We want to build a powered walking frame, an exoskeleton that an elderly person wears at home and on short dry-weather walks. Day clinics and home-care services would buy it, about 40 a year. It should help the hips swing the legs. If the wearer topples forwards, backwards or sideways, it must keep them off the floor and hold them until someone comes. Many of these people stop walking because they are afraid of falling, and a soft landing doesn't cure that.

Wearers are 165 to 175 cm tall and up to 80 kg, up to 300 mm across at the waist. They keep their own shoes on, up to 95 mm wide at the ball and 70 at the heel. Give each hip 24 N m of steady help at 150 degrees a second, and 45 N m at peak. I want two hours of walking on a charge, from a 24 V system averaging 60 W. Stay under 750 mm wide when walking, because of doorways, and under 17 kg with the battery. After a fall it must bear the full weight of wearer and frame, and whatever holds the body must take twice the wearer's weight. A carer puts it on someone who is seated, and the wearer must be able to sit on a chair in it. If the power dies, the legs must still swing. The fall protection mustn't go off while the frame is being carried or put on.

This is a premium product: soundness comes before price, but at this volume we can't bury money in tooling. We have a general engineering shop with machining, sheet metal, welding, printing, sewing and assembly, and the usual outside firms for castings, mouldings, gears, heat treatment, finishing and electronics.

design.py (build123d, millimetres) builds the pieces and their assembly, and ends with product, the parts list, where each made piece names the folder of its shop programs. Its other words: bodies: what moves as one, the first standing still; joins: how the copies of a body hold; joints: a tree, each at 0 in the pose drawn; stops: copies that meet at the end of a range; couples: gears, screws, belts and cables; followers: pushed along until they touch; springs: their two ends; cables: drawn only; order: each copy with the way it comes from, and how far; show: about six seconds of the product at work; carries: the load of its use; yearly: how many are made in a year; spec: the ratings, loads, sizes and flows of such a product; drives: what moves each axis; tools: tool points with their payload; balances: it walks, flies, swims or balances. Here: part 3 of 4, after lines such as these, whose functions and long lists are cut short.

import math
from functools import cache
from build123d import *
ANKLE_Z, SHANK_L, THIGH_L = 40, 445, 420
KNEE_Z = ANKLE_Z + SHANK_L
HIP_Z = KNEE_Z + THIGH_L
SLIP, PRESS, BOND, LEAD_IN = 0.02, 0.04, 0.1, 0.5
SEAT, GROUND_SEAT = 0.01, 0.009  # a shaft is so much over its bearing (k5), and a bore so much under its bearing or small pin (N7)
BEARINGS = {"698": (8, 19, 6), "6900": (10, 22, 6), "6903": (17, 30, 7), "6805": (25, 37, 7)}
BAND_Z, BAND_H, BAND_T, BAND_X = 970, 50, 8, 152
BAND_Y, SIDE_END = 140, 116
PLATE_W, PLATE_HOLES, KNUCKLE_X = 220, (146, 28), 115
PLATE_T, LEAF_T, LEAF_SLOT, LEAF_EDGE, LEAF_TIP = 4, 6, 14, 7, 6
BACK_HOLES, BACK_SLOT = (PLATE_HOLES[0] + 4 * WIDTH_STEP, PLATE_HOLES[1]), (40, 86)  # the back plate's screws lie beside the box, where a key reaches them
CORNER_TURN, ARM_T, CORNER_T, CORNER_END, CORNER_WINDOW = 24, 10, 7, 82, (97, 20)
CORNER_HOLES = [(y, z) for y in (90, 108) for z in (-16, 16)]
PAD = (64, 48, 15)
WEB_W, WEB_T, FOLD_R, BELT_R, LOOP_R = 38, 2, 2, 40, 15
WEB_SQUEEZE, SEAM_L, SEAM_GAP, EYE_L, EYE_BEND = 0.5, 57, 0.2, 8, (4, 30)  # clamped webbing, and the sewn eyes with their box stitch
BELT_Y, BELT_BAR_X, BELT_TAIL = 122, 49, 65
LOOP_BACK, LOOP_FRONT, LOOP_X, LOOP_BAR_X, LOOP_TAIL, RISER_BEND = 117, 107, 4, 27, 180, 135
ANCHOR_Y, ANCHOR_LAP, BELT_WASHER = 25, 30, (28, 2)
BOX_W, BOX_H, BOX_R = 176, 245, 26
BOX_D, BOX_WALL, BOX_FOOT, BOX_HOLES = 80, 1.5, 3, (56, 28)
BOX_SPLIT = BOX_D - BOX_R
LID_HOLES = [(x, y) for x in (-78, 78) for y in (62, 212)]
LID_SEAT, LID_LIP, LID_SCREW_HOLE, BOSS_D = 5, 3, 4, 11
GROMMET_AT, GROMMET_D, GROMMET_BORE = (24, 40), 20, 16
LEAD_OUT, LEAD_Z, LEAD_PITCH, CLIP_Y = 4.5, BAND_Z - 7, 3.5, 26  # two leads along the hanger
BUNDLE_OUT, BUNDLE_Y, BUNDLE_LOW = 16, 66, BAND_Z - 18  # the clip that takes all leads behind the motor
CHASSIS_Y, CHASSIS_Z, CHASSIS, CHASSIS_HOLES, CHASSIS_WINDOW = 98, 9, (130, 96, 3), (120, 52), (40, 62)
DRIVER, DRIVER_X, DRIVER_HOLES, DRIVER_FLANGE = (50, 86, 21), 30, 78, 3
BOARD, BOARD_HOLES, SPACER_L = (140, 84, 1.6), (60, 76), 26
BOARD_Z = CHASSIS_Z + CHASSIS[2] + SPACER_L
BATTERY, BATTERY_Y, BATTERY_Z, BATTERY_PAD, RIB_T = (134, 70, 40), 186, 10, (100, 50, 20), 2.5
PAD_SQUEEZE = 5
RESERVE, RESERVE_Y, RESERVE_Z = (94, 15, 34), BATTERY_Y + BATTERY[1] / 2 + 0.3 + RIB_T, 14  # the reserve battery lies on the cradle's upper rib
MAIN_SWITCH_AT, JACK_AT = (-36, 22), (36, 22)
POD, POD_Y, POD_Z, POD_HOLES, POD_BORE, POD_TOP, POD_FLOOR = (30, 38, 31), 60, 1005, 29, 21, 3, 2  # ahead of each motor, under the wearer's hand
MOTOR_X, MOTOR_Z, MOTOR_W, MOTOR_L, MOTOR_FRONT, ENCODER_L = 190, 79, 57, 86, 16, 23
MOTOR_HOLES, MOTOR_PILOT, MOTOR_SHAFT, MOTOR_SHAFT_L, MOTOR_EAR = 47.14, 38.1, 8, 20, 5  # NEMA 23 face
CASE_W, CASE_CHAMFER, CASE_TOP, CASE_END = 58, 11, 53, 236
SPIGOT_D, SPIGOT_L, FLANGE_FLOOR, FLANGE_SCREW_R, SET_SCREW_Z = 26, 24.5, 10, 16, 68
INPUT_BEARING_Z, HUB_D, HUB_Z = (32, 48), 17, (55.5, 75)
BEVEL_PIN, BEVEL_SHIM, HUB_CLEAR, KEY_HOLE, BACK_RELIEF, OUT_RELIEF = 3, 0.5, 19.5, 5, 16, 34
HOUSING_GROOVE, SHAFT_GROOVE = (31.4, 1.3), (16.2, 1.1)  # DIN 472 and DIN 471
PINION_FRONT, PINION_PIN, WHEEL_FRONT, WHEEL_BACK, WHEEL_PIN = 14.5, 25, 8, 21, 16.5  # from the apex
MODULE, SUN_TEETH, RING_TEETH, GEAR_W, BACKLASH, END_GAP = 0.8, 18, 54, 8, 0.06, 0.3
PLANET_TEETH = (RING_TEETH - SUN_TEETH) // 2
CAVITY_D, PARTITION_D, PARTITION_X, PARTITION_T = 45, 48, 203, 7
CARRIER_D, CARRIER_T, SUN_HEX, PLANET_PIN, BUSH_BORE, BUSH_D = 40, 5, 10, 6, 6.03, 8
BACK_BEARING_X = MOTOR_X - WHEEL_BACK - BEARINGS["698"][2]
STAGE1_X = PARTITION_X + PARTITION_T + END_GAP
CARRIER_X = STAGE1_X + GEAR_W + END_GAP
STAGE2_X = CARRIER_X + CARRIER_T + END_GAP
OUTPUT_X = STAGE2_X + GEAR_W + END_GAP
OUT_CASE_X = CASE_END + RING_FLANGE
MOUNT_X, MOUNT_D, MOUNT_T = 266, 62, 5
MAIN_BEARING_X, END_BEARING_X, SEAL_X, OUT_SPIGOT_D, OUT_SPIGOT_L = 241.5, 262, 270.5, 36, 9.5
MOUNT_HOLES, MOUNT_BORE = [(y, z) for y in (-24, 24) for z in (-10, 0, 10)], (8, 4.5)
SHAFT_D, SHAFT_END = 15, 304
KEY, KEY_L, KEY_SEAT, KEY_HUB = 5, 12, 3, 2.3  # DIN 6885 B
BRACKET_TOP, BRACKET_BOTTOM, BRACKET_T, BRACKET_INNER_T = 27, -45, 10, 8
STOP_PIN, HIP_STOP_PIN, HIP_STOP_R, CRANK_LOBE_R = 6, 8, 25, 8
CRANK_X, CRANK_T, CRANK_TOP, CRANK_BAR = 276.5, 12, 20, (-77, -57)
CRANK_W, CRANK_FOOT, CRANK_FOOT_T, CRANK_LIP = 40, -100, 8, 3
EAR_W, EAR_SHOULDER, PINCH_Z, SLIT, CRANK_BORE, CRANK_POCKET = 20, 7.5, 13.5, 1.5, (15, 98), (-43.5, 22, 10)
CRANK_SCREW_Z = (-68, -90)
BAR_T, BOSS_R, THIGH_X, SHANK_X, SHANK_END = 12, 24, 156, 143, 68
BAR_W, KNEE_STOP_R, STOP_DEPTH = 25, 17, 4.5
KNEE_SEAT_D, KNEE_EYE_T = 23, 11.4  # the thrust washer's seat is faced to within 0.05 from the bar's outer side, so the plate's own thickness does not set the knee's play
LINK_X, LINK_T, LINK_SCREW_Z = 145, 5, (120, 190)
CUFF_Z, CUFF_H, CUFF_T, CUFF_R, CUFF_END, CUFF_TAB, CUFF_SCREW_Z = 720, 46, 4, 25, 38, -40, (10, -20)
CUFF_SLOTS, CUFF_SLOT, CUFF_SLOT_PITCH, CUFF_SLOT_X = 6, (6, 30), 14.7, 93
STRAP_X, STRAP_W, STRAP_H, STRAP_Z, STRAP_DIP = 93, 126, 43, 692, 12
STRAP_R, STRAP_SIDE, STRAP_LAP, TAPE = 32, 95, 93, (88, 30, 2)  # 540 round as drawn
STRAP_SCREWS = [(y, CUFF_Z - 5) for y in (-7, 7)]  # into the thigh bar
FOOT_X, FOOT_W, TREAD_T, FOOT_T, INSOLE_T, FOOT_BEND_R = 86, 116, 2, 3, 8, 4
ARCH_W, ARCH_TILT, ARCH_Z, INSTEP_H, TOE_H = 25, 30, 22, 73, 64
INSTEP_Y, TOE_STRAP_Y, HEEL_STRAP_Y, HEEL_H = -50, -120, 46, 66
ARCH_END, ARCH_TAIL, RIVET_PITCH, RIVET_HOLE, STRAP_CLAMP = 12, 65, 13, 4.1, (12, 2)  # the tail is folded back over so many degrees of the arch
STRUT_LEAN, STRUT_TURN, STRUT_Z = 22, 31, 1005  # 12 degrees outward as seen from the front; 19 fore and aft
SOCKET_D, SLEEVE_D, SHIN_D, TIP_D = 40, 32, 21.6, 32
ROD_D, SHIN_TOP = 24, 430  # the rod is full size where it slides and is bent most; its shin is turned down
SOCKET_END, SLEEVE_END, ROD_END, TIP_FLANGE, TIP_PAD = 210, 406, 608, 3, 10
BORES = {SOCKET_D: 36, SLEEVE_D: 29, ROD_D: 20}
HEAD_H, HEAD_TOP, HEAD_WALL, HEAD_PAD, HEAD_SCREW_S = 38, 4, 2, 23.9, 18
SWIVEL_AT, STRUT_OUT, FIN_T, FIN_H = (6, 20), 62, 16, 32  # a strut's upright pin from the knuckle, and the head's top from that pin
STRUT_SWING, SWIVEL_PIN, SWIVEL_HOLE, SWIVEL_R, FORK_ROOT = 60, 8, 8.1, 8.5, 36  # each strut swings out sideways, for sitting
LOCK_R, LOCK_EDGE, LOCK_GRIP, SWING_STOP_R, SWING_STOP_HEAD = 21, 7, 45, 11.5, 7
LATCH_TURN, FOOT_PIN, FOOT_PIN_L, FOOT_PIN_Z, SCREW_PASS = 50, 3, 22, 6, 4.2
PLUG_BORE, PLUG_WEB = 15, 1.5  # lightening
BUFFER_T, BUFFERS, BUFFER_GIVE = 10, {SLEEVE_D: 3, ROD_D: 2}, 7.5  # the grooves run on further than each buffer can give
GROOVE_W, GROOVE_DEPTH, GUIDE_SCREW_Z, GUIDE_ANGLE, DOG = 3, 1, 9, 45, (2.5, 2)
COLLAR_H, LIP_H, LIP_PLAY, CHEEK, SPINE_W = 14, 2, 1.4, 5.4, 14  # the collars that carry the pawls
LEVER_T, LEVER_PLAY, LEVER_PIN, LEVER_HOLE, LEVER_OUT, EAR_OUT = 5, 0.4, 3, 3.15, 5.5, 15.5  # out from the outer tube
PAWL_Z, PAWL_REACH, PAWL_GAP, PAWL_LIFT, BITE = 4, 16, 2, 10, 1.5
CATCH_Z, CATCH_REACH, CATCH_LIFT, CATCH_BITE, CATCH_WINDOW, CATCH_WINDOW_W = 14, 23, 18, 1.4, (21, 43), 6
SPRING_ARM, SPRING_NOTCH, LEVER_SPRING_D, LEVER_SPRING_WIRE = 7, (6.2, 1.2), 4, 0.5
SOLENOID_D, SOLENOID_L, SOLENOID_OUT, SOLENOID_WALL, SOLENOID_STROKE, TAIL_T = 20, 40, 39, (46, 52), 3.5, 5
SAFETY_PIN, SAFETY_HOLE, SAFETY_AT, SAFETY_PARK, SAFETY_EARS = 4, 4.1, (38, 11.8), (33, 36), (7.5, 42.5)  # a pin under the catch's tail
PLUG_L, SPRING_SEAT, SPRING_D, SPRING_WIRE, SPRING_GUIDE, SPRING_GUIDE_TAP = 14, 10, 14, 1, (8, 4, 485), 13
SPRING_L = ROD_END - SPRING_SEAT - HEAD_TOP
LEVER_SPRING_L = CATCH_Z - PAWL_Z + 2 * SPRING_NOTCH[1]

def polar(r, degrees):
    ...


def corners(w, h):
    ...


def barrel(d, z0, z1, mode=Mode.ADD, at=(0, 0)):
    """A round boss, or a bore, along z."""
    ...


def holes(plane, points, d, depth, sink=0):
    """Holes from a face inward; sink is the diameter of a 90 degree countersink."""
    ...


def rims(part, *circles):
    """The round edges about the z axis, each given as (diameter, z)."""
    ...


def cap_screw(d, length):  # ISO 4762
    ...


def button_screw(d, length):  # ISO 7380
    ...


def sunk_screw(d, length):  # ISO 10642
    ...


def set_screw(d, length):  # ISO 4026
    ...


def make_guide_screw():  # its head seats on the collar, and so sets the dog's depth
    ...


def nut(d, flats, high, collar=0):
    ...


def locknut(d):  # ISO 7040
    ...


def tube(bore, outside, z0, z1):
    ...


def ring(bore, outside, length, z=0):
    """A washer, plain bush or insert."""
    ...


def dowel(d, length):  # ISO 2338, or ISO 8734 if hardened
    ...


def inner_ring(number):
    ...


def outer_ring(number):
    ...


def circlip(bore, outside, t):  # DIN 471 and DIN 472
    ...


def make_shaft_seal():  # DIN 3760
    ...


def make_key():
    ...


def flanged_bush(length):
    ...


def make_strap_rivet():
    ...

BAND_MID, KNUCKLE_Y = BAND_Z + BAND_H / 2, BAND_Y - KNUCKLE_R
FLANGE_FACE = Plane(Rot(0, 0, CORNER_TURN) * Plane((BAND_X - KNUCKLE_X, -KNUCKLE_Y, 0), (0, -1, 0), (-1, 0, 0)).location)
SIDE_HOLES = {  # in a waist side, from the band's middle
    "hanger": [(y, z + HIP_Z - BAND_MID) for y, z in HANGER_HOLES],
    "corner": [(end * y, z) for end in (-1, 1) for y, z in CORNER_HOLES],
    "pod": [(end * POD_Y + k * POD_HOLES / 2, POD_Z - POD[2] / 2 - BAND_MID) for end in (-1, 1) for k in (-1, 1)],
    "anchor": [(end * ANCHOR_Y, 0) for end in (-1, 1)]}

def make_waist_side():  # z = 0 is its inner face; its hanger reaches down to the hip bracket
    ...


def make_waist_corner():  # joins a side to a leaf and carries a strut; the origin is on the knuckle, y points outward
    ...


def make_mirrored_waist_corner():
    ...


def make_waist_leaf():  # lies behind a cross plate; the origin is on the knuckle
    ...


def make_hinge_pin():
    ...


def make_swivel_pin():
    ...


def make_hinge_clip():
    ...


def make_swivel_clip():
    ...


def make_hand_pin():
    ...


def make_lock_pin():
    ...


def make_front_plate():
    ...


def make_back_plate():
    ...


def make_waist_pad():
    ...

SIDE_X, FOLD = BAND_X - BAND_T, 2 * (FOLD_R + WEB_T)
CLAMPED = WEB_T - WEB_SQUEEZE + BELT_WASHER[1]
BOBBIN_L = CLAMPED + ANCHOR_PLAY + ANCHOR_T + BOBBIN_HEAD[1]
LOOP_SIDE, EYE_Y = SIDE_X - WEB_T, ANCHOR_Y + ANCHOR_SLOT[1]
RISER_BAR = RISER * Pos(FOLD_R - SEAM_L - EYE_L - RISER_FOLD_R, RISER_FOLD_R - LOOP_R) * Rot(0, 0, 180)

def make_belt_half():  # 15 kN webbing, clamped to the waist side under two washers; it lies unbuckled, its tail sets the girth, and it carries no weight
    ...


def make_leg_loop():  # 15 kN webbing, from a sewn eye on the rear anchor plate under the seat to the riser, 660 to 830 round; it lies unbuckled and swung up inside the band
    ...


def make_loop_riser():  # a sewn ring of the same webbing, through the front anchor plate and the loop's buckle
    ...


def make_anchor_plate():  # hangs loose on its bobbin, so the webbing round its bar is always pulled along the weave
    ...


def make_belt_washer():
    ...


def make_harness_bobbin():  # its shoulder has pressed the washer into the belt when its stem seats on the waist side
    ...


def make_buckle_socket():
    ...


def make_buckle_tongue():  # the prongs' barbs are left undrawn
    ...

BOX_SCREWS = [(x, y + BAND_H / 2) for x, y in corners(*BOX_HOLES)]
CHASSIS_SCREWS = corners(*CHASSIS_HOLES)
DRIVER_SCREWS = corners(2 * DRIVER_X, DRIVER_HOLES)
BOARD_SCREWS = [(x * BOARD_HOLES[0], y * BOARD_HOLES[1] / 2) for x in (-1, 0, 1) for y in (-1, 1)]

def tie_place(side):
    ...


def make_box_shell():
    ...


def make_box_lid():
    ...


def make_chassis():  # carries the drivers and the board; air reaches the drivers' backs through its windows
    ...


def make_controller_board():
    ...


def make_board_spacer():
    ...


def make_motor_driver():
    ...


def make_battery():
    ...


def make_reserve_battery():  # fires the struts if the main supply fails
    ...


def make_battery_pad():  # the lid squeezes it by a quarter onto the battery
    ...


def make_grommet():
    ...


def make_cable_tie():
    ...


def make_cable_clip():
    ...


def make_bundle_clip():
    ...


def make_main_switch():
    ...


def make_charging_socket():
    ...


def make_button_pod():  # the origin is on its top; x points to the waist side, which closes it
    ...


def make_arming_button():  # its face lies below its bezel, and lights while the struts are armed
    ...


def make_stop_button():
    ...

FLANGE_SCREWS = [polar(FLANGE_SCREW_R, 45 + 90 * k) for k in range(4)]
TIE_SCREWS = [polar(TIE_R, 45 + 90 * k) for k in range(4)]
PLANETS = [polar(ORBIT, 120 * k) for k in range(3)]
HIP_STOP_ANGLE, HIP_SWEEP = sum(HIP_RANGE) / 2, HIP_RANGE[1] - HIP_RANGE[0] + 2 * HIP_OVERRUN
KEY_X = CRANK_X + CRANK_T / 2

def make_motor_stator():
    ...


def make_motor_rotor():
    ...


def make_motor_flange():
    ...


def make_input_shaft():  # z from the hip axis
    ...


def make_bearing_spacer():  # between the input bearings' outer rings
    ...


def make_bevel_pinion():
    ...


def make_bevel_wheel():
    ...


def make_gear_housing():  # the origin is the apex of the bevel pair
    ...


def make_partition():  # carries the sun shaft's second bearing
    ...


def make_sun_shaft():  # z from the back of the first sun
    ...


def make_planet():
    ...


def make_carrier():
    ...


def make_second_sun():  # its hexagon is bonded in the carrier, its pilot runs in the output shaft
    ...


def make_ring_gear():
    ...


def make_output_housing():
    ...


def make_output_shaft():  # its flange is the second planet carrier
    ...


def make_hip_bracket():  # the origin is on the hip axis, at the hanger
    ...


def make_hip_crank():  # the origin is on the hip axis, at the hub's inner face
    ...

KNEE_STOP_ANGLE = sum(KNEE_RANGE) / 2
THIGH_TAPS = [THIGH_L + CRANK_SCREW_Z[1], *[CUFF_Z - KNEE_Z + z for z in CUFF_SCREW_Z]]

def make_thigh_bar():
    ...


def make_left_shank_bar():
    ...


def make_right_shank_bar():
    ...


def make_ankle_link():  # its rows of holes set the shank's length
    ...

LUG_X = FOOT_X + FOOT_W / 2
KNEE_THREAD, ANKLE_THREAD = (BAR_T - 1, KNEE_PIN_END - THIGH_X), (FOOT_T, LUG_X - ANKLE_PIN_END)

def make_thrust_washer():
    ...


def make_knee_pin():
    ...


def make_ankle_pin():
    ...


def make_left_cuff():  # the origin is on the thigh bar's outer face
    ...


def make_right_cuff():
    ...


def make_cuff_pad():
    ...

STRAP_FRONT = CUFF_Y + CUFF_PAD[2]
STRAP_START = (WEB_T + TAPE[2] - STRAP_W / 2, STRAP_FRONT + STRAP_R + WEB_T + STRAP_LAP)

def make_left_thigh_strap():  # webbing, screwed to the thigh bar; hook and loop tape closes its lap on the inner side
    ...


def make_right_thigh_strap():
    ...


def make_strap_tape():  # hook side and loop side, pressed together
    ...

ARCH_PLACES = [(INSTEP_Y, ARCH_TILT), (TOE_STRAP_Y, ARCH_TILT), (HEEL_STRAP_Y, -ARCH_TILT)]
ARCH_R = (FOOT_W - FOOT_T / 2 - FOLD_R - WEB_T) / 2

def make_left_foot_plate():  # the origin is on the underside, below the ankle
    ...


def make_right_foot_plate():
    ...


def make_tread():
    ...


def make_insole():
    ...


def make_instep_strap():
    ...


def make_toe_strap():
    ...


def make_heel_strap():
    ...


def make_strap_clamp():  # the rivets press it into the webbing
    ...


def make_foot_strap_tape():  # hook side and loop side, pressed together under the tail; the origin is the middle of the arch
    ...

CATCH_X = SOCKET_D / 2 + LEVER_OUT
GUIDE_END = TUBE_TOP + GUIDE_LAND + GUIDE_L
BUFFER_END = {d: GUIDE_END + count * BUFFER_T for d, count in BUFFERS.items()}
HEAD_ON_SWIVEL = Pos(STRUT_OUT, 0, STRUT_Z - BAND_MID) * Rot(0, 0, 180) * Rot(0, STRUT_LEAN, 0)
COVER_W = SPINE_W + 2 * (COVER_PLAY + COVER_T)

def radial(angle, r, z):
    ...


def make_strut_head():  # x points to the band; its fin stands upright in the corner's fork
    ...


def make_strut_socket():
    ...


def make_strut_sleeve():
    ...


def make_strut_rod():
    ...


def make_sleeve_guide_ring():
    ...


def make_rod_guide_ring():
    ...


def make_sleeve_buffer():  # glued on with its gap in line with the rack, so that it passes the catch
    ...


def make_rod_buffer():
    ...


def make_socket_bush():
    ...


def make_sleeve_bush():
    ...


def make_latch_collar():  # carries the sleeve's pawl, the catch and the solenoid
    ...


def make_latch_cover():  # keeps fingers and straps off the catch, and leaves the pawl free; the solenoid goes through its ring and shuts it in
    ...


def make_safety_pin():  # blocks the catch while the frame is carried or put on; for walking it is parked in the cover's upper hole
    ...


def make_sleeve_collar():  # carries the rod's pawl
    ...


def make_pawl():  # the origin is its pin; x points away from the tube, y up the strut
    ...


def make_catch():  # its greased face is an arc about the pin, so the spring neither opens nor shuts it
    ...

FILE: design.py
def make_solenoid_coil():
    with BuildPart() as part:
        barrel(SOLENOID_D, 0, SOLENOID_L)
        barrel(10, SOLENOID_WALL[0] - SOLENOID_WALL[1], 0)
        barrel(3.1, -10, 20, Mode.SUBTRACT)
        barrel(8.1, 15 - SOLENOID_STROKE, 37, Mode.SUBTRACT)
    return part.part


def make_solenoid_plunger():
    with BuildPart() as part:
        barrel(8, 15, 37)
        barrel(3, CATCH_Z + TAIL_T - SOLENOID_WALL[1], 15)
    return part.part


def make_strut_foot():  # plugs the rod and seats the spring, which comes out when its pin is driven through
    d = BORES[ROD_D] - BOND
    with BuildPart() as part:
        barrel(TIP_D, -TIP_FLANGE, 0)
        barrel(d, 0, PLUG_L)
        barrel(SPRING_D + 1, SPRING_SEAT, PLUG_L, Mode.SUBTRACT)
        barrel(PLUG_BORE, -TIP_FLANGE, SPRING_SEAT - PLUG_WEB, Mode.SUBTRACT)
        fillet(rims(part, (TIP_D, 0)), 2)
        chamfer(rims(part, (d, PLUG_L)), LEAD_IN)
        holes(radial(90, ROD_D / 2, FOOT_PIN_Z), [(0, 0)], FOOT_PIN - SEAT, ROD_D)
    return part.part


def make_strut_tip():
    with BuildPart() as part:
        barrel(TIP_D, 0, TIP_PAD)
    return part.part


def make_spring_guide():
    d, bore, length = SPRING_GUIDE
    with BuildPart() as part:
        tube(bore, d, -length, 0)
        chamfer(rims(part, (d, -length)), 1.5)
        barrel(5, -SPRING_GUIDE_TAP, 0, Mode.SUBTRACT)
    return part.part


def make_strut_spring():  # 22 N cocked and 6 N fully out put the tip on the floor in 0.15 s
    with BuildPart() as part:
        tube(SPRING_D - 2 * SPRING_WIRE, SPRING_D, 0, SPRING_L)
    return part.part


def make_lever_spring():
    with BuildPart() as part:
        tube(LEVER_SPRING_D - 2 * LEVER_SPRING_WIRE, LEVER_SPRING_D, 0, LEVER_SPRING_L)
    return part.part


# ---- Where things stand
SIGNS = (1, -1)
SIDES = [Location(), Rot(0, 0, 180)]
HIPS = [side * Pos(0, 0, HIP_Z) for side in SIDES]
UPRIGHTS = [hip * Pos(MOTOR_X, 0, 0) for hip in HIPS]
KNEES = [side * Plane((0, 0, KNEE_Z), (0, 1, 0), (1, 0, 0)).location for side in SIDES]
ANKLES = [knee * Pos(0, -SHANK_L, 0) for knee in KNEES]
FEET = [Pos(sign * FOOT_X, 0, 0) for sign in SIGNS]
WAISTS = [side * Plane((SIDE_X, 0, BAND_MID), (0, 1, 0), (1, 0, 0)).location for side in SIDES]
FRONT, BACK = [Plane((0, sign * BAND_Y, BAND_MID), (-sign, 0, 0), (0, sign, 0)).location for sign in (-1, 1)]
BOX = BACK * Pos(0, -BAND_H / 2, PLATE_T + BOX_FOOT)
TRAY = BOX * Pos(0, CHASSIS_Y, 0)

PODS = [side * Pos(BAND_X + POD[0] / 2, -sign * POD_Y, POD_Z) * Rot(0, 0, 180) for side, sign in zip(SIDES, SIGNS)]
QUARTERS = [(1, -1), (-1, -1), (1, 1), (-1, 1)]
TURNS = [Pos(0, 0, BAND_MID) * turn for turn in (Rot(180, 0, 0), Rot(0, 0, 180), Location(), Rot(0, 180, 0))]  # from the rear left quarter to each
KNUCKLES = [turn * Pos(KNUCKLE_X, KNUCKLE_Y, 0) for turn in TURNS]
CORNERS = [knuckle * Rot(0, 0, -CORNER_TURN) for knuckle in KNUCKLES]
HINGES = [Pos(x * KNUCKLE_X, y * KNUCKLE_Y, BAND_Z + BAND_H) for x, y in QUARTERS]
FORKS = [Pos((corner * Pos(*SWIVEL_AT)).position) * Rot(0, 0, y * (90 - x * STRUT_TURN)) for corner, (x, y) in zip(CORNERS, QUARTERS)]
HEADS = [fork * HEAD_ON_SWIVEL for fork in FORKS]
STRUTS = [head * Rot(0, 0, LATCH_TURN * x * y) for head, (x, y) in zip(HEADS, QUARTERS)]  # each latch faces its hip
SOCKET_MOUTHS = [strut * Pos(0, 0, -SOCKET_END) for strut in STRUTS]
SLEEVE_MOUTHS = [strut * Pos(0, 0, -SLEEVE_END) for strut in STRUTS]
MOUTHS = [(mouth, d / 2) for pair in zip(SOCKET_MOUTHS, SLEEVE_MOUTHS) for mouth, d in zip(pair, (SOCKET_D, SLEEVE_D))]
PAWLS = [mouth * Pos(r + LEVER_OUT, 0, PAWL_Z) * Rot(90, 0, 0) for mouth, r in MOUTHS]
CATCHES = [mouth * Pos(CATCH_X, 0, CATCH_Z) * Rot(90, 0, 0) for mouth in SOCKET_MOUTHS]
SOLENOIDS = [mouth * Pos(SOLENOID_OUT, 0, SOLENOID_WALL[1]) for mouth in SOCKET_MOUTHS]
LEVER_SPRINGS = [mouth * Pos(r + LEVER_OUT + SPRING_ARM, 0, PAWL_Z - SPRING_NOTCH[1]) for mouth, r in MOUTHS]
SAFETIES = [mouth * Plane((SAFETY_AT[0], x * y * COVER_W / 2, SAFETY_AT[1]), (0, 0, 1), (0, x * y, 0)).location for mouth, (x, y) in zip(SOCKET_MOUTHS, QUARTERS)]
HARNESS = TURNS[2:]
ANCHORS = [waist * Pos(*at, -BOBBIN_L) * Rot(180, 0, 0) for waist in WAISTS for at in SIDE_HOLES["anchor"]]
ANCHOR_PLATES = [half * Plane((LOOP_SIDE - WEB_T, end * ANCHOR_Y, 0), (0, end, 0), (-1, 0, 0)).location for half in HARNESS for end in SIGNS]  # rear, then front
BELT_BARS = [half * Pos(BELT_BAR_X, FOLD / 2 - BELT_Y, 0) * Rot(0, 0, 180) for half in HARNESS]
ARCHES = [foot * Pos(0, y, ARCH_Z) * Rot(tilt, 0, 0) * side for foot, side in zip(FEET, SIDES) for y, tilt in ARCH_PLACES]
CLAMP_X = FOOT_W / 2 + WEB_T - WEB_SQUEEZE
FLIP = Rot(180, 0, 0)
STRAP_ANCHORS = [knee * Pos(y, z - KNEE_Z, THIGH_X - WEB_T) * FLIP for knee in KNEES for y, z in STRAP_SCREWS]


def outward(x):
    """On the hip axis at x, with z pointing outward and x down."""
    return Pos(x, 0, 0) * Rot(0, 90, 0)


def lift(z, at=(0, 0)):
    return Pos(*at, z)


PLANET_PLACES = [hip * outward(x) * Pos(*at) * Rot(0, 0, 180 / PLANET_TEETH) for hip in HIPS for x in (STAGE1_X, STAGE2_X) for at in PLANETS]
INPUT_BEARINGS = [upright * lift(z) for upright in UPRIGHTS for z in INPUT_BEARING_Z]

if __name__ == "__main__":
    waist_side, corner, leaf, hinge_pin, hinge_clip, hand_pin = make_waist_side(), make_waist_corner(), make_waist_leaf(), make_hinge_pin(), make_hinge_clip(), make_hand_pin()
    belt_half, leg_loop, bobbin, buckle_socket, buckle_tongue = make_belt_half(), make_leg_loop(), make_harness_bobbin(), make_buckle_socket(), make_buckle_tongue()
    motor_stator, motor_rotor, pod, bundle_clip, tape, guide_screw = make_motor_stator(), make_motor_rotor(), make_button_pod(), make_bundle_clip(), make_strap_tape(), make_guide_screw()
    motor_flange, input_shaft, bearing_spacer, gear_housing = make_motor_flange(), make_input_shaft(), make_bearing_spacer(), make_gear_housing()
    pinion, wheel, partition, sun_shaft, planet = make_bevel_pinion(), make_bevel_wheel(), make_partition(), make_sun_shaft(), make_planet()
    carrier, second_sun, ring_gear, output_housing, output_shaft = make_carrier(), make_second_sun(), make_ring_gear(), make_output_housing(), make_output_shaft()
    hip_bracket, hip_crank, thigh_bar, ankle_link, knee_pin, ankle_pin = make_hip_bracket(), make_hip_crank(), make_thigh_bar(), make_ankle_link(), make_knee_pin(), make_ankle_pin()
    cuff_pad, tread, insole, instep_strap, toe_strap, rivet = make_cuff_pad(), make_tread(), make_insole(), make_instep_strap(), make_toe_strap(), make_strap_rivet()
    head, socket, sleeve, rod = make_strut_head(), make_strut_socket(), make_strut_sleeve(), make_strut_rod()
    latch_collar, sleeve_collar, pawl, catch, coil, plunger = make_latch_collar(), make_sleeve_collar(), make_pawl(), make_catch(), make_solenoid_coil(), make_solenoid_plunger()
    sleeve_ring, rod_ring, socket_bush, sleeve_bush = make_sleeve_guide_ring(), make_rod_guide_ring(), make_socket_bush(), make_sleeve_bush()
    strut_foot, strut_tip, spring_guide, seal, key = make_strut_foot(), make_strut_tip(), make_spring_guide(), make_shaft_seal(), make_key()
    sleeve_buffer, rod_buffer, strut_spring, lever_spring = make_sleeve_buffer(), make_rod_buffer(), make_strut_spring(), make_lever_spring()
    driver, spacer, grommet, cable_tie, cable_clip, thrust_washer = make_motor_driver(), make_board_spacer(), make_grommet(), make_cable_tie(), make_cable_clip(), make_thrust_washer()
    loop_riser, anchor_plate, belt_washer, heel_strap, strap_clamp, foot_tape = make_loop_riser(), make_anchor_plate(), make_belt_washer(), make_heel_strap(), make_strap_clamp(), make_foot_strap_tape()
    mirrored_corner, swivel_pin, swivel_clip, lock_pin, latch_cover, safety_pin = make_mirrored_waist_corner(), make_swivel_pin(), make_swivel_clip(), make_lock_pin(), make_latch_cover(), make_safety_pin()
    assembly = Compound(children=[
        BACK * make_back_plate(),  # Back plate-1
        FRONT * make_front_plate(),  # Front plate-1
        *[knuckle * leaf for knuckle in KNUCKLES],  # Waist leaf
        *[end * lift(PLATE_T, at) * button_screw(6, 10) for end, screws in ((FRONT, PLATE_HOLES), (BACK, BACK_HOLES)) for at in corners(*screws)],  # Plate screw, thread lock
        BACK * lift(-PAD[2]) * make_waist_pad(),  # Waist pad-1
        *[waist * waist_side for waist in WAISTS],  # Waist side
        *[place * corner for place in CORNERS[1:3]],  # Waist corner
        *[place * mirrored_corner for place in CORNERS[::3]],  # Mirrored waist corner
        *[place * FLANGE_FACE.location * lift(BAND_T, (-y, z)) * sunk_screw(5, 14) for place in CORNERS for y, z in CORNER_HOLES],  # Corner screw
        HINGES[1] * Rot(0, 0, 90) * hand_pin,  # Hand pin-1
        *[place * hinge_pin for place in HINGES[:1] + HINGES[2:]],  # Hinge pin
        *[place * lift(-BAND_H - 1) * hinge_clip for place in HINGES[:1] + HINGES[2:]],  # Hinge clip
        *[half * belt_half for half in HARNESS],  # Belt half
        *[half * leg_loop for half in HARNESS],  # Leg loop
        *[half * loop_riser for half in HARNESS],  # Loop riser
        *[place * anchor_plate for place in ANCHOR_PLATES],  # Anchor plate
        *[place * lift(CLAMPED - BOBBIN_L - BELT_WASHER[1]) * belt_washer for place in ANCHORS],  # Belt washer
        *[place * buckle_socket for place in [*[half * RISER_BAR for half in HARNESS], BELT_BARS[0]]],  # Buckle socket
        *[place * buckle_tongue for place in [*[half * Pos(LOOP_BAR_X, FOLD / 2 - LOOP_FRONT, 0) for half in HARNESS], BELT_BARS[1]]],  # Buckle tongue
        *[place * bobbin for place in ANCHORS],  # Harness bobbin
        *[place * sunk_screw(6, 20) for place in ANCHORS],  # Harness screw, thread lock
        BOX * make_box_shell(),  # Box shell-1
        BOX * make_box_lid(),  # Box lid-1
        *[BOX * lift(-BOX_FOOT, at) * FLIP * ring(5, 6, 8, -8) for at in BOX_SCREWS],  # Box insert
        *[BACK * Pos(*at) * FLIP * sunk_screw(5, 12) for at in corners(*BOX_HOLES)],  # Box screw
        *[place * ring(3, 4, 4, -4) for place in [*[TRAY * lift(CHASSIS_Z, at) for at in CHASSIS_SCREWS], *[BOX * lift(BOX_SPLIT, at) for at in LID_HOLES], *[at * Pos(0, k * POD_HOLES / 2, -POD[2] / 2) * outward(POD[0] / 2) for at in PODS for k in SIGNS]]],  # Small insert
        *[BOX * lift(BOX_SPLIT + LID_SEAT, at) * cap_screw(3, 10) for at in LID_HOLES],  # Lid screw
        TRAY * lift(CHASSIS_Z) * make_chassis(),  # Chassis-1
        *[TRAY * lift(CHASSIS_Z + CHASSIS[2], at) * button_screw(3, 8) for at in CHASSIS_SCREWS],  # Chassis screw
        *[TRAY * lift(CHASSIS_Z + CHASSIS[2], (-sign * DRIVER_X, 0)) * driver for sign in SIGNS],  # Motor driver
        *[TRAY * lift(CHASSIS_Z + CHASSIS[2] + DRIVER_FLANGE, at) * button_screw(3, 6) for at in DRIVER_SCREWS],  # Driver screw
        *[TRAY * lift(CHASSIS_Z + CHASSIS[2], at) * spacer for at in BOARD_SCREWS],  # Board spacer
        TRAY * lift(BOARD_Z) * make_controller_board(),  # Controller board-1
        *[TRAY * lift(BOARD_Z + BOARD[2], at) * button_screw(3, 6) for at in BOARD_SCREWS],  # Board screw
        BOX * Pos(0, BATTERY_Y, BATTERY_Z) * make_battery(),  # Battery-1
        BOX * Pos(0, RESERVE_Y, RESERVE_Z) * make_reserve_battery(),  # Reserve battery-1
        BOX * Pos(0, BATTERY_Y, BATTERY_Z + BATTERY[2] - PAD_SQUEEZE) * make_battery_pad(),  # Battery pad-1
        *[BOX * Plane((-sign * BOX_W / 2, *GROMMET_AT), z_dir=(-sign, 0, 0)).location * grommet for sign in SIGNS],  # Grommet
        *[BOX * tie_place(-sign) * cable_tie for sign in SIGNS],  # Cable tie
        *[side * Pos(BAND_X, k * CLIP_Y, LEAD_Z) * cable_clip for side in SIDES for k in SIGNS],  # Cable clip
        *[side * Pos(BAND_X, sign * BUNDLE_Y, BAND_Z + GROMMET_AT[0]) * bundle_clip for side, sign in zip(SIDES, SIGNS)],  # Bundle clip
        BOX * lift(BOX_D, MAIN_SWITCH_AT) * make_main_switch(),  # Main switch-1
        BOX * lift(BOX_D, JACK_AT) * make_charging_socket(),  # Charging socket-1
        BOX * lift(BOX_D - BOX_WALL, JACK_AT) * FLIP * nut(8, 10, 2),  # Charging socket nut-1
        *[place * pod for place in PODS],  # Button pod
        PODS[0] * make_arming_button(),  # Arming button-1
        PODS[1] * make_stop_button(),  # Emergency stop button-1
        *[place * lift(-POD_TOP) * FLIP * ring(16, 19.5, 3) for place in PODS],  # Button nut
        *[waist * Pos(*at) * FLIP * sunk_screw(3, 12) for k, waist in enumerate(WAISTS) for at in SIDE_HOLES["pod"][2 * k:2 * k + 2]],  # Pod screw
        *[hip * Pos(BAND_X, 0, 0) * hip_bracket for hip in HIPS],  # Hip bracket
        *[waist * Pos(*at) * FLIP * sunk_screw(6, 16) for waist in WAISTS for at in SIDE_HOLES["hanger"]],  # Hanger screw
        *[Pos(0, 0, HIP_Z) * Rot(-HIP_STOP_ANGLE, 0, 0) * Pos(0, 0, -HIP_STOP_R) * side * outward(MOUNT_X) * dowel(HIP_STOP_PIN, 14) for side in SIDES],  # Hip stop pin
        *[upright * lift(MOTOR_Z) * motor_stator for upright in UPRIGHTS],  # Motor stator
        *[upright * lift(MOTOR_Z) * motor_rotor for upright in UPRIGHTS],  # Motor rotor
        *[upright * lift(MOTOR_Z + MOTOR_EAR, at) * cap_screw(4, 14) for upright in UPRIGHTS for at in corners(MOTOR_HOLES, MOTOR_HOLES)],  # Motor screw
        *[upright * lift(CASE_TOP) * motor_flange for upright in UPRIGHTS],  # Motor flange
        *[upright * lift(CASE_TOP + FLANGE_FLOOR, at) * cap_screw(3, 16) for upright in UPRIGHTS for at in FLANGE_SCREWS],  # Flange screw
        *[upright * input_shaft for upright in UPRIGHTS],  # Input shaft
        *[upright * radial(0, MOTOR_SHAFT / 2 + 4.5, SET_SCREW_Z).location * set_screw(4, 5) for upright in UPRIGHTS],  # Motor set screw
        *[place * inner_ring("6900") for place in INPUT_BEARINGS],  # Input bearing inner ring
        *[place * outer_ring("6900") for place in INPUT_BEARINGS],  # Input bearing outer ring
        *[upright * lift(INPUT_BEARING_Z[0] + BEARINGS["6900"][2]) * bearing_spacer for upright in UPRIGHTS],  # Bearing spacer
        *[upright * lift(INPUT_BEARING_Z[0] - 1) * circlip(18.5, 23, 1) for upright in UPRIGHTS],  # Input circlip
        *[upright * pinion for upright in UPRIGHTS],  # Bevel pinion
        *[upright * lift(INPUT_BEARING_Z[0] - BEVEL_SHIM) * ring(8, 14, BEVEL_SHIM) for upright in UPRIGHTS],  # Pinion shim
        *[upright * radial(90, -6, PINION_PIN).location * dowel(BEVEL_PIN, 12) for upright in UPRIGHTS],  # Pinion pin
        *[upright * gear_housing for upright in UPRIGHTS],  # Gear housing
        *[upright * Rot(0, -90, 0) * wheel for upright in UPRIGHTS],  # Bevel wheel
        *[hip * outward(MOTOR_X - WHEEL_BACK) * ring(8.1, 11, BEVEL_SHIM) for hip in HIPS],  # Wheel shim
        *[upright * Pos(-WHEEL_PIN, 8, 0) * Rot(90, 0, 0) * dowel(BEVEL_PIN, 16) for upright in UPRIGHTS],  # Wheel pin
        *[hip * outward(STAGE1_X) * sun_shaft for hip in HIPS],  # Sun shaft
        *[hip * outward(BACK_BEARING_X) * inner_ring("698") for hip in HIPS],  # Back bearing inner ring
        *[hip * outward(BACK_BEARING_X) * outer_ring("698") for hip in HIPS],  # Back bearing outer ring
        *[hip * outward(PARTITION_X) * inner_ring("6900") for hip in HIPS],  # Sun bearing inner ring
        *[hip * outward(PARTITION_X) * outer_ring("6900") for hip in HIPS],  # Sun bearing outer ring
        *[hip * outward(PARTITION_X) * partition for hip in HIPS],  # Partition
        *[hip * outward(CASE_END) * ring_gear for hip in HIPS],  # Ring gear
        *[place * planet for place in PLANET_PLACES],  # Planet
        *[place * ring(BUSH_BORE, BUSH_D, GEAR_W) for place in PLANET_PLACES],  # Planet bush
        *[hip * outward(CARRIER_X) * carrier for hip in HIPS],  # Carrier
        *[hip * outward(CARRIER_X + CARRIER_T - 12) * Pos(*at) * dowel(PLANET_PIN, 12) for hip in HIPS for at in PLANETS],  # First planet pin
        *[hip * outward(CARRIER_X + CARRIER_T) * second_sun for hip in HIPS],  # Second sun
        *[hip * outward(OUTPUT_X + LEAD_IN) * ring(BUSH_BORE, BUSH_D, GEAR_W) for hip in HIPS],  # Pilot bush
        *[hip * outward(STAGE2_X + END_GAP) * Pos(*at) * dowel(PLANET_PIN, 14) for hip in HIPS for at in PLANETS],  # Second planet pin
        *[hip * outward(OUTPUT_X) * output_shaft for hip in HIPS],  # Output shaft
        *[hip * outward(OUT_CASE_X) * output_housing for hip in HIPS],  # Output housing
        *[hip * outward(MAIN_BEARING_X) * inner_ring("6805") for hip in HIPS],  # Main bearing inner ring
        *[hip * outward(MAIN_BEARING_X) * outer_ring("6805") for hip in HIPS],  # Main bearing outer ring
        *[hip * outward(END_BEARING_X) * inner_ring("6903") for hip in HIPS],  # End bearing inner ring
        *[hip * outward(END_BEARING_X) * outer_ring("6903") for hip in HIPS],  # End bearing outer ring
        *[hip * outward(END_BEARING_X - 1.2) * circlip(26, HOUSING_GROOVE[0], 1.2) for hip in HIPS],  # Housing circlip
        *[hip * outward(END_BEARING_X + BEARINGS["6903"][2]) * circlip(SHAFT_GROOVE[0], 20.8, 1) for hip in HIPS],  # Shaft circlip
        *[hip * outward(SEAL_X) * seal for hip in HIPS],  # Shaft seal
        *[hip * outward(MOUNT_X - MOUNT_T) * Pos(*at) * cap_screw(4, 35) for hip in HIPS for at in TIE_SCREWS],  # Tie screw
        *[hip * Pos(0, *at) * outward(MOUNT_X + BRACKET_T - MOUNT_BORE[1]) * cap_screw(4, 14) for hip in HIPS for at in MOUNT_HOLES],  # Mount screw
        *[hip * outward(KEY_X) * Pos(SHAFT_D / 2 - KEY_SEAT, 0, 0) * key for hip in HIPS],  # Key
        *[hip * Pos(CRANK_X, 0, 0) * hip_crank for hip in HIPS],  # Hip crank
        *[Pos(sign * (CRANK_X + CRANK_T / 2), -EAR_W / 2, HIP_Z + PINCH_Z) * Rot(90, 0, 0) * cap_screw(6, 30) for sign in SIGNS],  # Pinch screw
        *[Pos(sign * (CRANK_X + CRANK_T / 2), EAR_W / 2, HIP_Z + PINCH_Z) * Rot(-90, 0, 0) * locknut(6) for sign in SIGNS],  # Pinch nut
        *[knee * lift(THIGH_X) * thigh_bar for knee in KNEES],  # Thigh bar
        *[knee * lift(THIGH_X, (0, THIGH_L + CRANK_SCREW_Z[0])) * FLIP * sunk_screw(8, 25) for knee in KNEES],  # Upper thigh screw
        *[knee * lift(THIGH_X + BAR_T + CRANK_FOOT_T, (0, THIGH_TAPS[0])) * button_screw(8, 20) for knee in KNEES],  # Lower thigh screw
        Pos(THIGH_X + BAR_T, 0, CUFF_Z) * make_left_cuff(),  # Left cuff-1
        Pos(-THIGH_X - BAR_T, 0, CUFF_Z) * make_right_cuff(),  # Right cuff-1
        *[knee * lift(THIGH_X + BAR_T + CUFF_T, (0, y)) * button_screw(8, 16) for knee in KNEES for y in THIGH_TAPS[1:]],  # Cuff screw, thread lock
        *[Pos(sign * CUFF_SLOT_X, STRAP_FRONT, CUFF_Z) * Rot(90, 0, 0) * cuff_pad for sign in SIGNS],  # Cuff pad
        Pos(STRAP_X, 0, STRAP_Z) * make_left_thigh_strap(),  # Left thigh strap-1
        Pos(-STRAP_X, 0, STRAP_Z) * make_right_thigh_strap(),  # Right thigh strap-1
        *[Pos(sign * (STRAP_X + STRAP_START[0] - TAPE[2] / 2), STRAP_START[1] - 2, STRAP_Z + 3) * tape for sign in SIGNS],  # Strap tape
        *[place * ring(5.3, 10, 1) for place in STRAP_ANCHORS],  # Strap washer
        *[place * lift(1) * button_screw(5, 10) for place in STRAP_ANCHORS],  # Strap screw, thread lock
        KNEES[0] * lift(SHANK_X) * make_left_shank_bar(),  # Left shank bar-1
        KNEES[1] * lift(SHANK_X) * make_right_shank_bar(),  # Right shank bar-1
        *[knee * lift(SHANK_X + BAR_T) * FLIP * flanged_bush(12) for knee in KNEES],  # Knee bush
        *[knee * lift(THIGH_X + 4 - 16, polar(KNEE_STOP_R, 90 - sign * KNEE_STOP_ANGLE)) * dowel(STOP_PIN, 16) for knee, sign in zip(KNEES, SIGNS)],  # Knee stop pin
        *[knee * lift(THIGH_X) * knee_pin for knee in KNEES],  # Knee pin
        *[place * thrust_washer for knee, ankle in zip(KNEES, ANKLES) for place in (knee * lift(SHANK_X + BAR_T - KNEE_EYE_T - 1), ankle * lift(LINK_X + LINK_T))],  # Thrust washer
        *[place * ring(10.5, 20, 2) for knee, ankle in zip(KNEES, ANKLES) for place in (knee * lift(THIGH_X + BAR_T), ankle * lift(LUG_X - FOOT_T) * FLIP)],  # Pivot washer
        *[place * lift(2) * locknut(10) for knee, ankle in zip(KNEES, ANKLES) for place in (knee * lift(THIGH_X + BAR_T), ankle * lift(LUG_X - FOOT_T) * FLIP)],  # Pivot nut
        *[ankle * lift(LINK_X) * ankle_link for ankle in ANKLES],  # Ankle link
        *[ankle * lift(LINK_X, (0, z - ANKLE_Z)) * FLIP * button_screw(5, 20) for ankle in ANKLES for z in LINK_SCREW_Z],  # Link screw
        *[ankle * lift(SHANK_X + BAR_T, (0, z - ANKLE_Z)) * locknut(5) for ankle in ANKLES for z in LINK_SCREW_Z],  # Link nut
        *[ankle * lift(LINK_X) * flanged_bush(6) for ankle in ANKLES],  # Ankle bush
        *[ankle * lift(LUG_X) * FLIP * ankle_pin for ankle in ANKLES],  # Ankle pin
        FEET[0] * lift(TREAD_T) * make_left_foot_plate(),  # Left foot plate-1
        FEET[1] * lift(TREAD_T) * make_right_foot_plate(),  # Right foot plate-1
        *[foot * tread for foot in FEET],  # Tread
        *[foot * lift(TREAD_T + FOOT_T) * insole for foot in FEET],  # Insole
        *[arch * instep_strap for arch in ARCHES[0::3]],  # Instep strap
        *[arch * toe_strap for arch in ARCHES[1::3]],  # Toe strap
        *[arch * heel_strap for arch in ARCHES[2::3]],  # Heel strap
        *[arch * Pos(FOOT_W / 2 - ARCH_R, 0, high - WEB_T - ARCH_R) * foot_tape for arch, high in zip(ARCHES, 2 * [INSTEP_H, TOE_H, HEEL_H])],  # Foot strap tape
        *[arch * outward(CLAMP_X) * strap_clamp for arch in ARCHES],  # Strap clamp
        *[arch * Pos(0, k * RIVET_PITCH / 2, 0) * outward(CLAMP_X + STRAP_CLAMP[1]) * rivet for arch in ARCHES for k in SIGNS],  # Strap rivet
        *[fork * lift(BAND_H / 2) * swivel_pin for fork in FORKS],  # Swivel pin
        *[fork * lift(-BAND_H / 2 - 1) * Rot(0, 0, 180) * swivel_clip for fork in FORKS],  # Swivel clip

        *[fork * Pos(SWING_STOP_R, 0, FIN_H / 2) * cap_screw(4, 8) for fork in FORKS],  # Swing stop screw, thread lock
        *[fork * Pos(LOCK_R, 0, BAND_H / 2) * lock_pin for fork in FORKS],  # Lock pin
        *[place * head for place in HEADS],  # Strut head
        *[place * radial(angle, HEAD_PAD, -HEAD_SCREW_S).location * button_screw(4, 6) for place in HEADS for angle in (90, 270)],  # Head screw
        *[strut * lift(-HEAD_TOP) * spring_guide for strut in STRUTS],  # Spring guide
        *[strut * sunk_screw(5, 16) for strut in STRUTS],  # Spring guide screw
        *[strut * socket for strut in STRUTS],  # Strut socket
        *[mouth * socket_bush for mouth in SOCKET_MOUTHS],  # Socket bush
        *[mouth * latch_collar for mouth in SOCKET_MOUTHS],  # Latch collar
        *[mouth * latch_cover for mouth in SOCKET_MOUTHS],  # Latch cover
        *[place * safety_pin for place in SAFETIES],  # Safety pin
        *[place * catch for place in CATCHES],  # Catch
        *[place * lift(-SPINE_W / 2) * dowel(LEVER_PIN, SPINE_W) for place in CATCHES],  # Catch pin
        *[place * coil for place in SOLENOIDS],  # Solenoid coil
        *[place * plunger for place in SOLENOIDS],  # Solenoid plunger
        *[place * pawl for place in PAWLS],  # Pawl
        *[place * lift(-SPINE_W / 2) * dowel(LEVER_PIN, SPINE_W) for place in PAWLS],  # Pawl pin
        *[place * lever_spring for place in LEVER_SPRINGS],  # Lever spring
        *[mouth * radial(GUIDE_ANGLE, r + CHEEK, GUIDE_SCREW_Z).location * guide_screw for mouth, r in MOUTHS],  # Guide screw, thread lock
        *[strut * sleeve for strut in STRUTS],  # Strut sleeve
        *[strut * lift(-GUIDE_END) * sleeve_ring for strut in STRUTS],  # Sleeve guide ring
        *[strut * lift(k * BUFFER_T - BUFFER_END[SLEEVE_D]) * sleeve_buffer for strut in STRUTS for k in range(BUFFERS[SLEEVE_D])],  # Sleeve buffer
        *[mouth * sleeve_bush for mouth in SLEEVE_MOUTHS],  # Sleeve bush
        *[mouth * sleeve_collar for mouth in SLEEVE_MOUTHS],  # Sleeve collar
        *[strut * rod for strut in STRUTS],  # Strut rod
        *[strut * lift(-GUIDE_END) * rod_ring for strut in STRUTS],  # Rod guide ring
        *[strut * lift(k * BUFFER_T - BUFFER_END[ROD_D]) * rod_buffer for strut in STRUTS for k in range(BUFFERS[ROD_D])],  # Rod buffer
        *[strut * lift(-HEAD_TOP - SPRING_L) * strut_spring for strut in STRUTS],  # Strut spring
        *[strut * lift(-ROD_END) * strut_foot for strut in STRUTS],  # Strut foot
        *[strut * radial(90, -FOOT_PIN_L / 2, FOOT_PIN_Z - ROD_END).location * dowel(FOOT_PIN, FOOT_PIN_L) for strut in STRUTS],  # Foot pin
        *[strut * lift(-ROD_END - TIP_FLANGE - TIP_PAD) * strut_tip for strut in STRUTS],  # Strut tip
    ])


# ---- The product
def made(name, material, finish, **more):
    return {name: {"folder": name.lower().replace(" ", "_"), "material": material, "finish": finish, **more}}


def bought(name, what, **more):
    return {name: {"bought": what, **more}}


def thread(male, d, pitch, start, end):
    return {"male": male, "d": d, "pitch": pitch, "from": list(start), "to": list(end)}


def of(name, k=0, each=1):
    """The copies of a piece that belong to side or strut k."""
    return [f"{name}-{k * each + n + 1}" for n in range(each)]


def each(k, *names):
    """Side or strut k's copies of several pieces; (name, n) where it has n of them."""
    return [copy for name in names for copy in (of(name[0], k, name[1]) if isinstance(name, tuple) else of(name, k))]


def point(place, *at):
    return [round(v, 3) for v in (place * Pos(*at)).position]


def way(place, *to):
    return [round(v, 6) for v in (place * Pos(*to)).position - place.position]


def put(copies, source=None, travel=40, **more):
    step = {"put": [copies] if isinstance(copies, str) else copies, **more}
    return {**step, "from": list(source), "travel": travel} if source else step


def group(name, *steps):
    return {"group": name, "steps": list(steps)}


def put_by(*steps):
    """Every copy that some steps put in."""
    return [copy for step in steps for copy in (put_by(*step["steps"]) if "steps" in step else step["put"]) if not copy.startswith("@")]


AL, STRONG, SHEET, STEEL, CASE, POM = "aluminium 6061-T6", "aluminium 7075-T6", "aluminium 5052-H32", "alloy steel 42CrMo4", "case-hardening steel 16MnCr5", "acetal (POM)"
CYAN, CRIMSON, PEACH, BLUE, PURPLE, SILVER, GREY = "#22e4ee paint", "#a3204f paint", "#f7b48f paint", "#3a3ee0 paint", "#4b2a9a paint", "#f0f0f0 paint", "#777777 paint"
HANDS = ("Left", "Right")
MOTOR = "stepper servo motor NEMA 23, 57 x 86, 2.2 N m, 4 A, with battery-free multi-turn absolute encoder"
SOLENOID = "tubular push solenoid 20 x 40, 24 V 72 W pulsed, 26 N at 3.5 mm"
pieces = {
    **made("Waist side", STRONG, CYAN), **made("Front plate", STRONG, CYAN), **made("Back plate", STRONG, CYAN), **made("Waist corner", STRONG, CYAN), **made("Waist leaf", STRONG, CYAN),
    **made("Waist pad", "foam", "black foam"), **made("Belt half", "fabric", "black fabric"), **made("Leg loop", "fabric", "black fabric"), **made("Harness bobbin", AL, "aluminium"),
    **made("Box shell", "PA12", "#18c4ee paint"), **made("Box lid", "PA12", "#18c4ee paint"), **made("Button pod", "PA12", CYAN),
    **made("Chassis", SHEET, "aluminium"), **made("Controller board", "FR4", "green plastic"), **made("Battery pad", "foam", "black foam"),
    **made("Hip bracket", AL, PEACH), **made("Motor flange", AL, "#b51d52 paint"), **made("Gear housing", AL, CRIMSON), **made("Output housing", AL, SILVER),
    **made("Input shaft", STEEL, "steel"), **made("Bearing spacer", AL, "aluminium"), **made("Partition", AL, "aluminium"),
    **made("Sun shaft", CASE, "steel"), **made("Second sun", CASE, "steel"), **made("Planet", CASE, "steel"), **made("Carrier", STEEL, "steel"),
    **made("Ring gear", STEEL, "nickel"), **made("Output shaft", STEEL, "nickel"), **made("Hip crank", STRONG, SILVER),
    **made("Thigh bar", STRONG, SILVER), **made("Ankle link", STRONG, "#7a6320 paint"), **made("Thrust washer", POM, "white plastic"),
    **made("Knee pin", STEEL, "copper", threads=[thread(True, 10, 1.5, (0, 0, KNEE_THREAD[0]), (0, 0, KNEE_THREAD[1]))]),
    **made("Ankle pin", STEEL, "copper", threads=[thread(True, 10, 1.5, (0, 0, ANKLE_THREAD[0]), (0, 0, ANKLE_THREAD[1]))]),
    **{k: v for hand in HANDS for k, v in {**made(f"{hand} shank bar", AL, BLUE), **made(f"{hand} cuff", STRONG, "#f6b877 paint"),
                                           **made(f"{hand} thigh strap", "fabric", "#f0ee10 fabric"), **made(f"{hand} foot plate", SHEET, PURPLE)}.items()},
    **made("Cuff pad", "foam", "#50666e foam"), **made("Tread", "rubber", "black rubber"), **made("Insole", "foam", "#6a38d8 foam"),
    **made("Instep strap", "fabric", "black fabric"), **made("Toe strap", "fabric", "#33184f fabric"),
    **made("Strut head", STRONG, CYAN), **made("Strut socket", STRONG, CYAN), **made("Latch collar", STRONG, CYAN),
    **made("Strut sleeve", STRONG, "#777777 anodised aluminium"), **made("Sleeve collar", STRONG, GREY), **made("Strut rod", STRONG, "anodised aluminium"), **made("Strut foot", AL, SILVER),
    **made("Strut tip", "rubber", "#dcdcdc rubber"), **made("Pawl", STEEL, "blackened steel"), **made("Catch", STEEL, "blackened steel"),
    **made("Socket bush", POM, "white plastic"), **made("Sleeve bush", POM, "white plastic"), **made("Spring guide", POM, "white plastic"),
    **made("Sleeve guide ring", POM, "white plastic"), **made("Rod guide ring", POM, "white plastic"),
    **made("Sleeve buffer", "foam", "#d8b060 foam"), **made("Rod buffer", "foam", "#d8b060 foam"),
    **made("Strut spring", "spring steel", "steel"), **made("Lever spring", "spring steel", "steel"), **made("Latch cover", "PA12", CYAN),
    **made("Loop riser", "fabric", "black fabric"), **made("Anchor plate", STRONG, "aluminium"), **made("Belt washer", STRONG, "aluminium"),
    **made("Heel strap", "fabric", "#33184f fabric"), **made("Strap clamp", SHEET, PURPLE), **made("Mirrored waist corner", STRONG, CYAN),
    **bought("Motor stator", MOTOR, finish="#3c3c3c paint", material="steel", grams=780), **bought("Motor rotor", MOTOR, finish="steel", material="steel", grams=320),
    **bought("Solenoid coil", SOLENOID, finish="blackened steel", material="steel", grams=62, threads=[thread(True, 10, 1, (0, 0, 0), (0, 0, SOLENOID_WALL[0] - SOLENOID_WALL[1]))]),
    **bought("Solenoid plunger", SOLENOID, finish="steel", material="steel", grams=11),
    **bought("Bevel pinion", "stock straight bevel gear, module 1.25, 16 teeth, bore 8, teeth hardened, hub soft", finish="blackened steel", material="steel C45", grams=17),
    **bought("Bevel wheel", "stock straight bevel gear, module 1.25, 32 teeth, bore 8, teeth hardened, hub soft", finish="blackened steel", material="steel C45", grams=53),
    **bought("Pinion shim", "shim DIN 988 8 x 14, chosen from 0.1 to 1", finish="steel", material="spring steel", grams=0.4),
    **bought("Wheel shim", "bearing shim 8 x 11, chosen from 0.1 to 1", finish="steel", material="spring steel", grams=0.2),
    **{f"{name} bearing {part} ring": {"bought": f"BEARING {number}"} for name, number in (("Input", 6900), ("Back", 698), ("Sun", 6900), ("Main", 6805), ("End", 6903)) for part in ("inner", "outer")},
    **bought("Input circlip", "circlip DIN 472 22 x 1", finish="blackened steel", material="spring steel", grams=1, flexible=True),
    **bought("Housing circlip", "circlip DIN 472 30 x 1.2", finish="blackened steel", material="spring steel", grams=2, flexible=True),
    **bought("Shaft circlip", "circlip DIN 471 17 x 1", finish="blackened steel", material="spring steel", grams=1, flexible=True),
    **bought("Shaft seal", "shaft seal DIN 3760 17 x 30 x 5", finish="black rubber", material="rubber NBR", grams=4),
    **bought("Key", "parallel key DIN 6885 B 5 x 5 x 12", finish="steel", material="steel C45", grams=2.4),
    # Plain bushes are sold oversize for their seats, and are drawn as fitted
    **{name: {"bought": "wrapped plain bush 6 x 8 x 8, PTFE on bronze", "finish": "bronze", "material": "phosphor bronze", "grams": 1.3} for name in ("Planet bush", "Pilot bush")},
    **bought("Knee bush", "flanged polymer plain bush 14 x 16 x 12", finish="dark grey plastic", material="PA6-GF30", grams=1.1),
    **bought("Ankle bush", "flanged polymer plain bush 14 x 16 x 6", finish="dark grey plastic", material="PA6-GF30", grams=0.7),
    **{name: {"bought": f"hardened dowel pin ISO 8734 {d} x {length}", "finish": "steel", "material": "bearing steel 100Cr6", "grams": round(0.0061 * d * d * length, 1)}
       for name, d, length in (("Hip stop pin", HIP_STOP_PIN, 14), ("Knee stop pin", STOP_PIN, 16), ("First planet pin", PLANET_PIN, 12),
                               ("Second planet pin", PLANET_PIN, 14), ("Catch pin", LEVER_PIN, SPINE_W), ("Pawl pin", LEVER_PIN, SPINE_W))},
    **bought("Guide screw, thread lock", "socket head screw with dog point M4 x 10, 12.9", finish="blackened steel", material="alloy steel 42CrMo4", grams=1.7, threads=[thread(True, 4, 0.7, (0, 0, 0), (0, 0, -8))]),
    **bought("Hinge pin", "grooved clevis pin 6 x 50 grip", finish="steel", material="stainless steel 420", grams=12.5),
    **bought("Swivel pin", "hardened grooved clevis pin 8 x 50 grip", finish="steel", material="stainless steel 420", grams=22),
    **{name: {"bought": f"hardened quick-release detent pin 6 x {grip} grip, with pull ring", "finish": "steel", "material": "stainless steel 420", "grams": grams}
       for name, grip, grams in (("Hand pin", BAND_H, 15), ("Lock pin", LOCK_GRIP, 14))},
    **bought("Safety pin", "quick-release detent pin 4 x 18 grip, with pull ring", finish="steel", material="stainless steel 420", grams=3.6),
    **bought("Buckle socket", "side-release buckle for 38 mm webbing, 2 kN, female half", finish="black plastic", material=POM, grams=12),
    **bought("Buckle tongue", "side-release buckle for 38 mm webbing, 2 kN, male half with adjuster", finish="black plastic", material=POM, grams=12),
    **bought("Strap tape", "hook and loop tape 30 wide, sewn on", finish="#f0ee10 fabric", material="fabric", grams=2),
    **bought("Foot strap tape", "hook and loop tape 25 wide, sewn on", finish="black fabric", material="fabric", grams=1.2),
    **bought("Battery", "lithium-ion pack 7S2P 25.2 V 7 Ah 176 Wh, 20 A, 26 A for 5 s, with protection board and thermistor", finish="#2a62b8 plastic", material="PVC", grams=740),
    **bought("Reserve battery", "lithium-polymer pack 7S1P 25.9 V 0.3 Ah 7.8 Wh, 15 A for 1 s, with protection board", finish="#2a62b8 plastic", material="PVC", grams=85),
    **bought("Motor driver", "compact field-oriented stepper servo drive 12-48 V 6 A, torque mode, RS-485, absolute encoder input, 24 V enable input", finish="black paint", material="aluminium", grams=105),
    **bought("Board spacer", "hexagon spacer M3 x 26, male-female", finish="aluminium", material="aluminium", grams=2,
             threads=[thread(True, 3, 0.5, (0, 0, 0), (0, 0, -5)), thread(False, 3, 0.5, (0, 0, SPACER_L), (0, 0, SPACER_L - 8))]),
    **bought("Grommet", "cable grommet for a 20 mm hole", finish="black rubber", material="rubber EPDM", grams=2),
    **bought("Cable tie", "cable tie 3.6 x 100", finish="black plastic", material="PA6", grams=0.4, flexible=True),
    **bought("Cable clip", "self-adhesive clip for two 3 mm cables", finish="black plastic", material="PA6", grams=0.8),
    **bought("Bundle clip", "self-adhesive stand-off clip for a 15 mm bundle", finish="black plastic", material="PA6", grams=1.5),
    **bought("Main switch", "SWITCH rocker"),
    **bought("Arming button", "push button 16 mm, latching, recessed face, 1 NO, 24 V 2 A, with 24 V ring lamp", finish="steel", material="steel", grams=12, threads=[thread(True, 16, 1, (0, 0, 0), (0, 0, -10))]),
    **bought("Charging socket", "JACK 5.5x2.1"),
    **bought("Charging socket nut", "panel nut M8 x 1", finish="steel", material="brass", grams=0.6, threads=[thread(False, 8, 1, (0, 0, 0), (0, 0, 2))]),
    **bought("Emergency stop button", "emergency stop button 16 mm, latching, 1 NC, 24 V 3 A", finish="red plastic", material="PA6", grams=16, threads=[thread(True, 16, 1, (0, 0, 0), (0, 0, -10))]),
    **bought("Button nut", "panel nut M16 x 1", finish="black plastic", material="PA6", grams=0.5, threads=[thread(False, 16, 1, (0, 0, 0), (0, 0, 3))]),
    **{name: {"bought": size} for name, size in {
        "Plate screw, thread lock": "ISO7380 M6x10", "Harness screw, thread lock": "ISO10642 M6x20", "Hinge clip": "DIN6799 5", "Box screw": "ISO10642 M5x12", "Box insert": "INSERT M5x8",
        "Small insert": "INSERT M3x4", "Lid screw": "ISO4762 M3x10", "Chassis screw": "ISO7380 M3x8", "Driver screw": "ISO7380 M3x6", "Board screw": "ISO7380 M3x6",
        "Pod screw": "ISO10642 M3x12", "Hanger screw": "ISO10642 M6x16", "Motor screw": "ISO4762 M4x14", "Flange screw": "ISO4762 M3x16",
        "Motor set screw": "ISO4026 M4x5", "Pinion pin": "ISO2338 3x12", "Wheel pin": "ISO2338 3x16",
        "Tie screw": "ISO4762 M4x35", "Mount screw": "ISO4762 M4x14", "Pinch screw": "ISO4762 M6x30", "Pinch nut": "ISO7040 M6", "Upper thigh screw": "ISO10642 M8x25",
        "Lower thigh screw": "ISO7380 M8x20", "Cuff screw, thread lock": "ISO7380 M8x16", "Pivot washer": "ISO7089 M10", "Pivot nut": "ISO7040 M10",
        "Link screw": "ISO7380 M5x20", "Link nut": "ISO7040 M5", "Strap rivet": "RIVET 4x6.5", "Corner screw": "ISO10642 M5x14",
        "Swivel clip": "DIN6799 6", "Swing stop screw, thread lock": "ISO4762 M4x8", "Head screw": "ISO7380 M4x6", "Spring guide screw": "ISO10642 M5x16",
        "Strap screw, thread lock": "ISO7380 M5x10", "Strap washer": "ISO7089 M5", "Foot pin": "ISO2338 3x22"}.items()},
}
bodies, joins, joints, stops, couples, followers, springs, drives, order = {"frame": ["Back plate-1"]}, [], [], [], [], [], [], [], []
ZU, ZD, FORE, AFT = (0, 0, 1), (0, 0, -1), (0, -1, 0), (0, 1, 0)
PIN_OUT, SAFETY_OUT = BAND_H + 10, 25
CORNER_COPIES = ["Mirrored waist corner-1", "Waist corner-1", "Waist corner-2", "Mirrored waist corner-2"]


def hinge(name, on, moves, at, axis, **more):
    joints.append({"name": name, "type": "hinge", "on": on, "moves": moves, "at": list(at), "axis": list(axis), **more})


def pull_pin(name, on, place, travel, pin, seat):
    """A detent pin, which is pulled right out along its z."""
    bodies[name] = [pin]
    joints.append({"name": name, "type": "slide", "on": on, "moves": name, "at": point(place, 0, 0, 0), "axis": way(place, 0, 0, 1), "range": [0, travel], "comes_out": True})
    stops.append({"joint": name, "at": 0, "between": [pin, seat]})


def unplaced(*steps):
    """The copies of some steps that belong to no body yet."""
    return [copy for copy in put_by(*steps) if not any(copy in copies for copies in bodies.values())]


def join(k, kind, *pairs):
    joins.extend([f"{a}-{k + 1}", f"{b}-{k + 1}", kind] for a, b in pairs)


def swung_out(k):
    return {f"strut {k + 1} lock": PIN_OUT, f"strut {k + 1} swing": STRUT_SWING}


def bearing(name, n):
    return [f"{name} bearing inner ring-{n + 1}", f"{name} bearing outer ring-{n + 1}"]
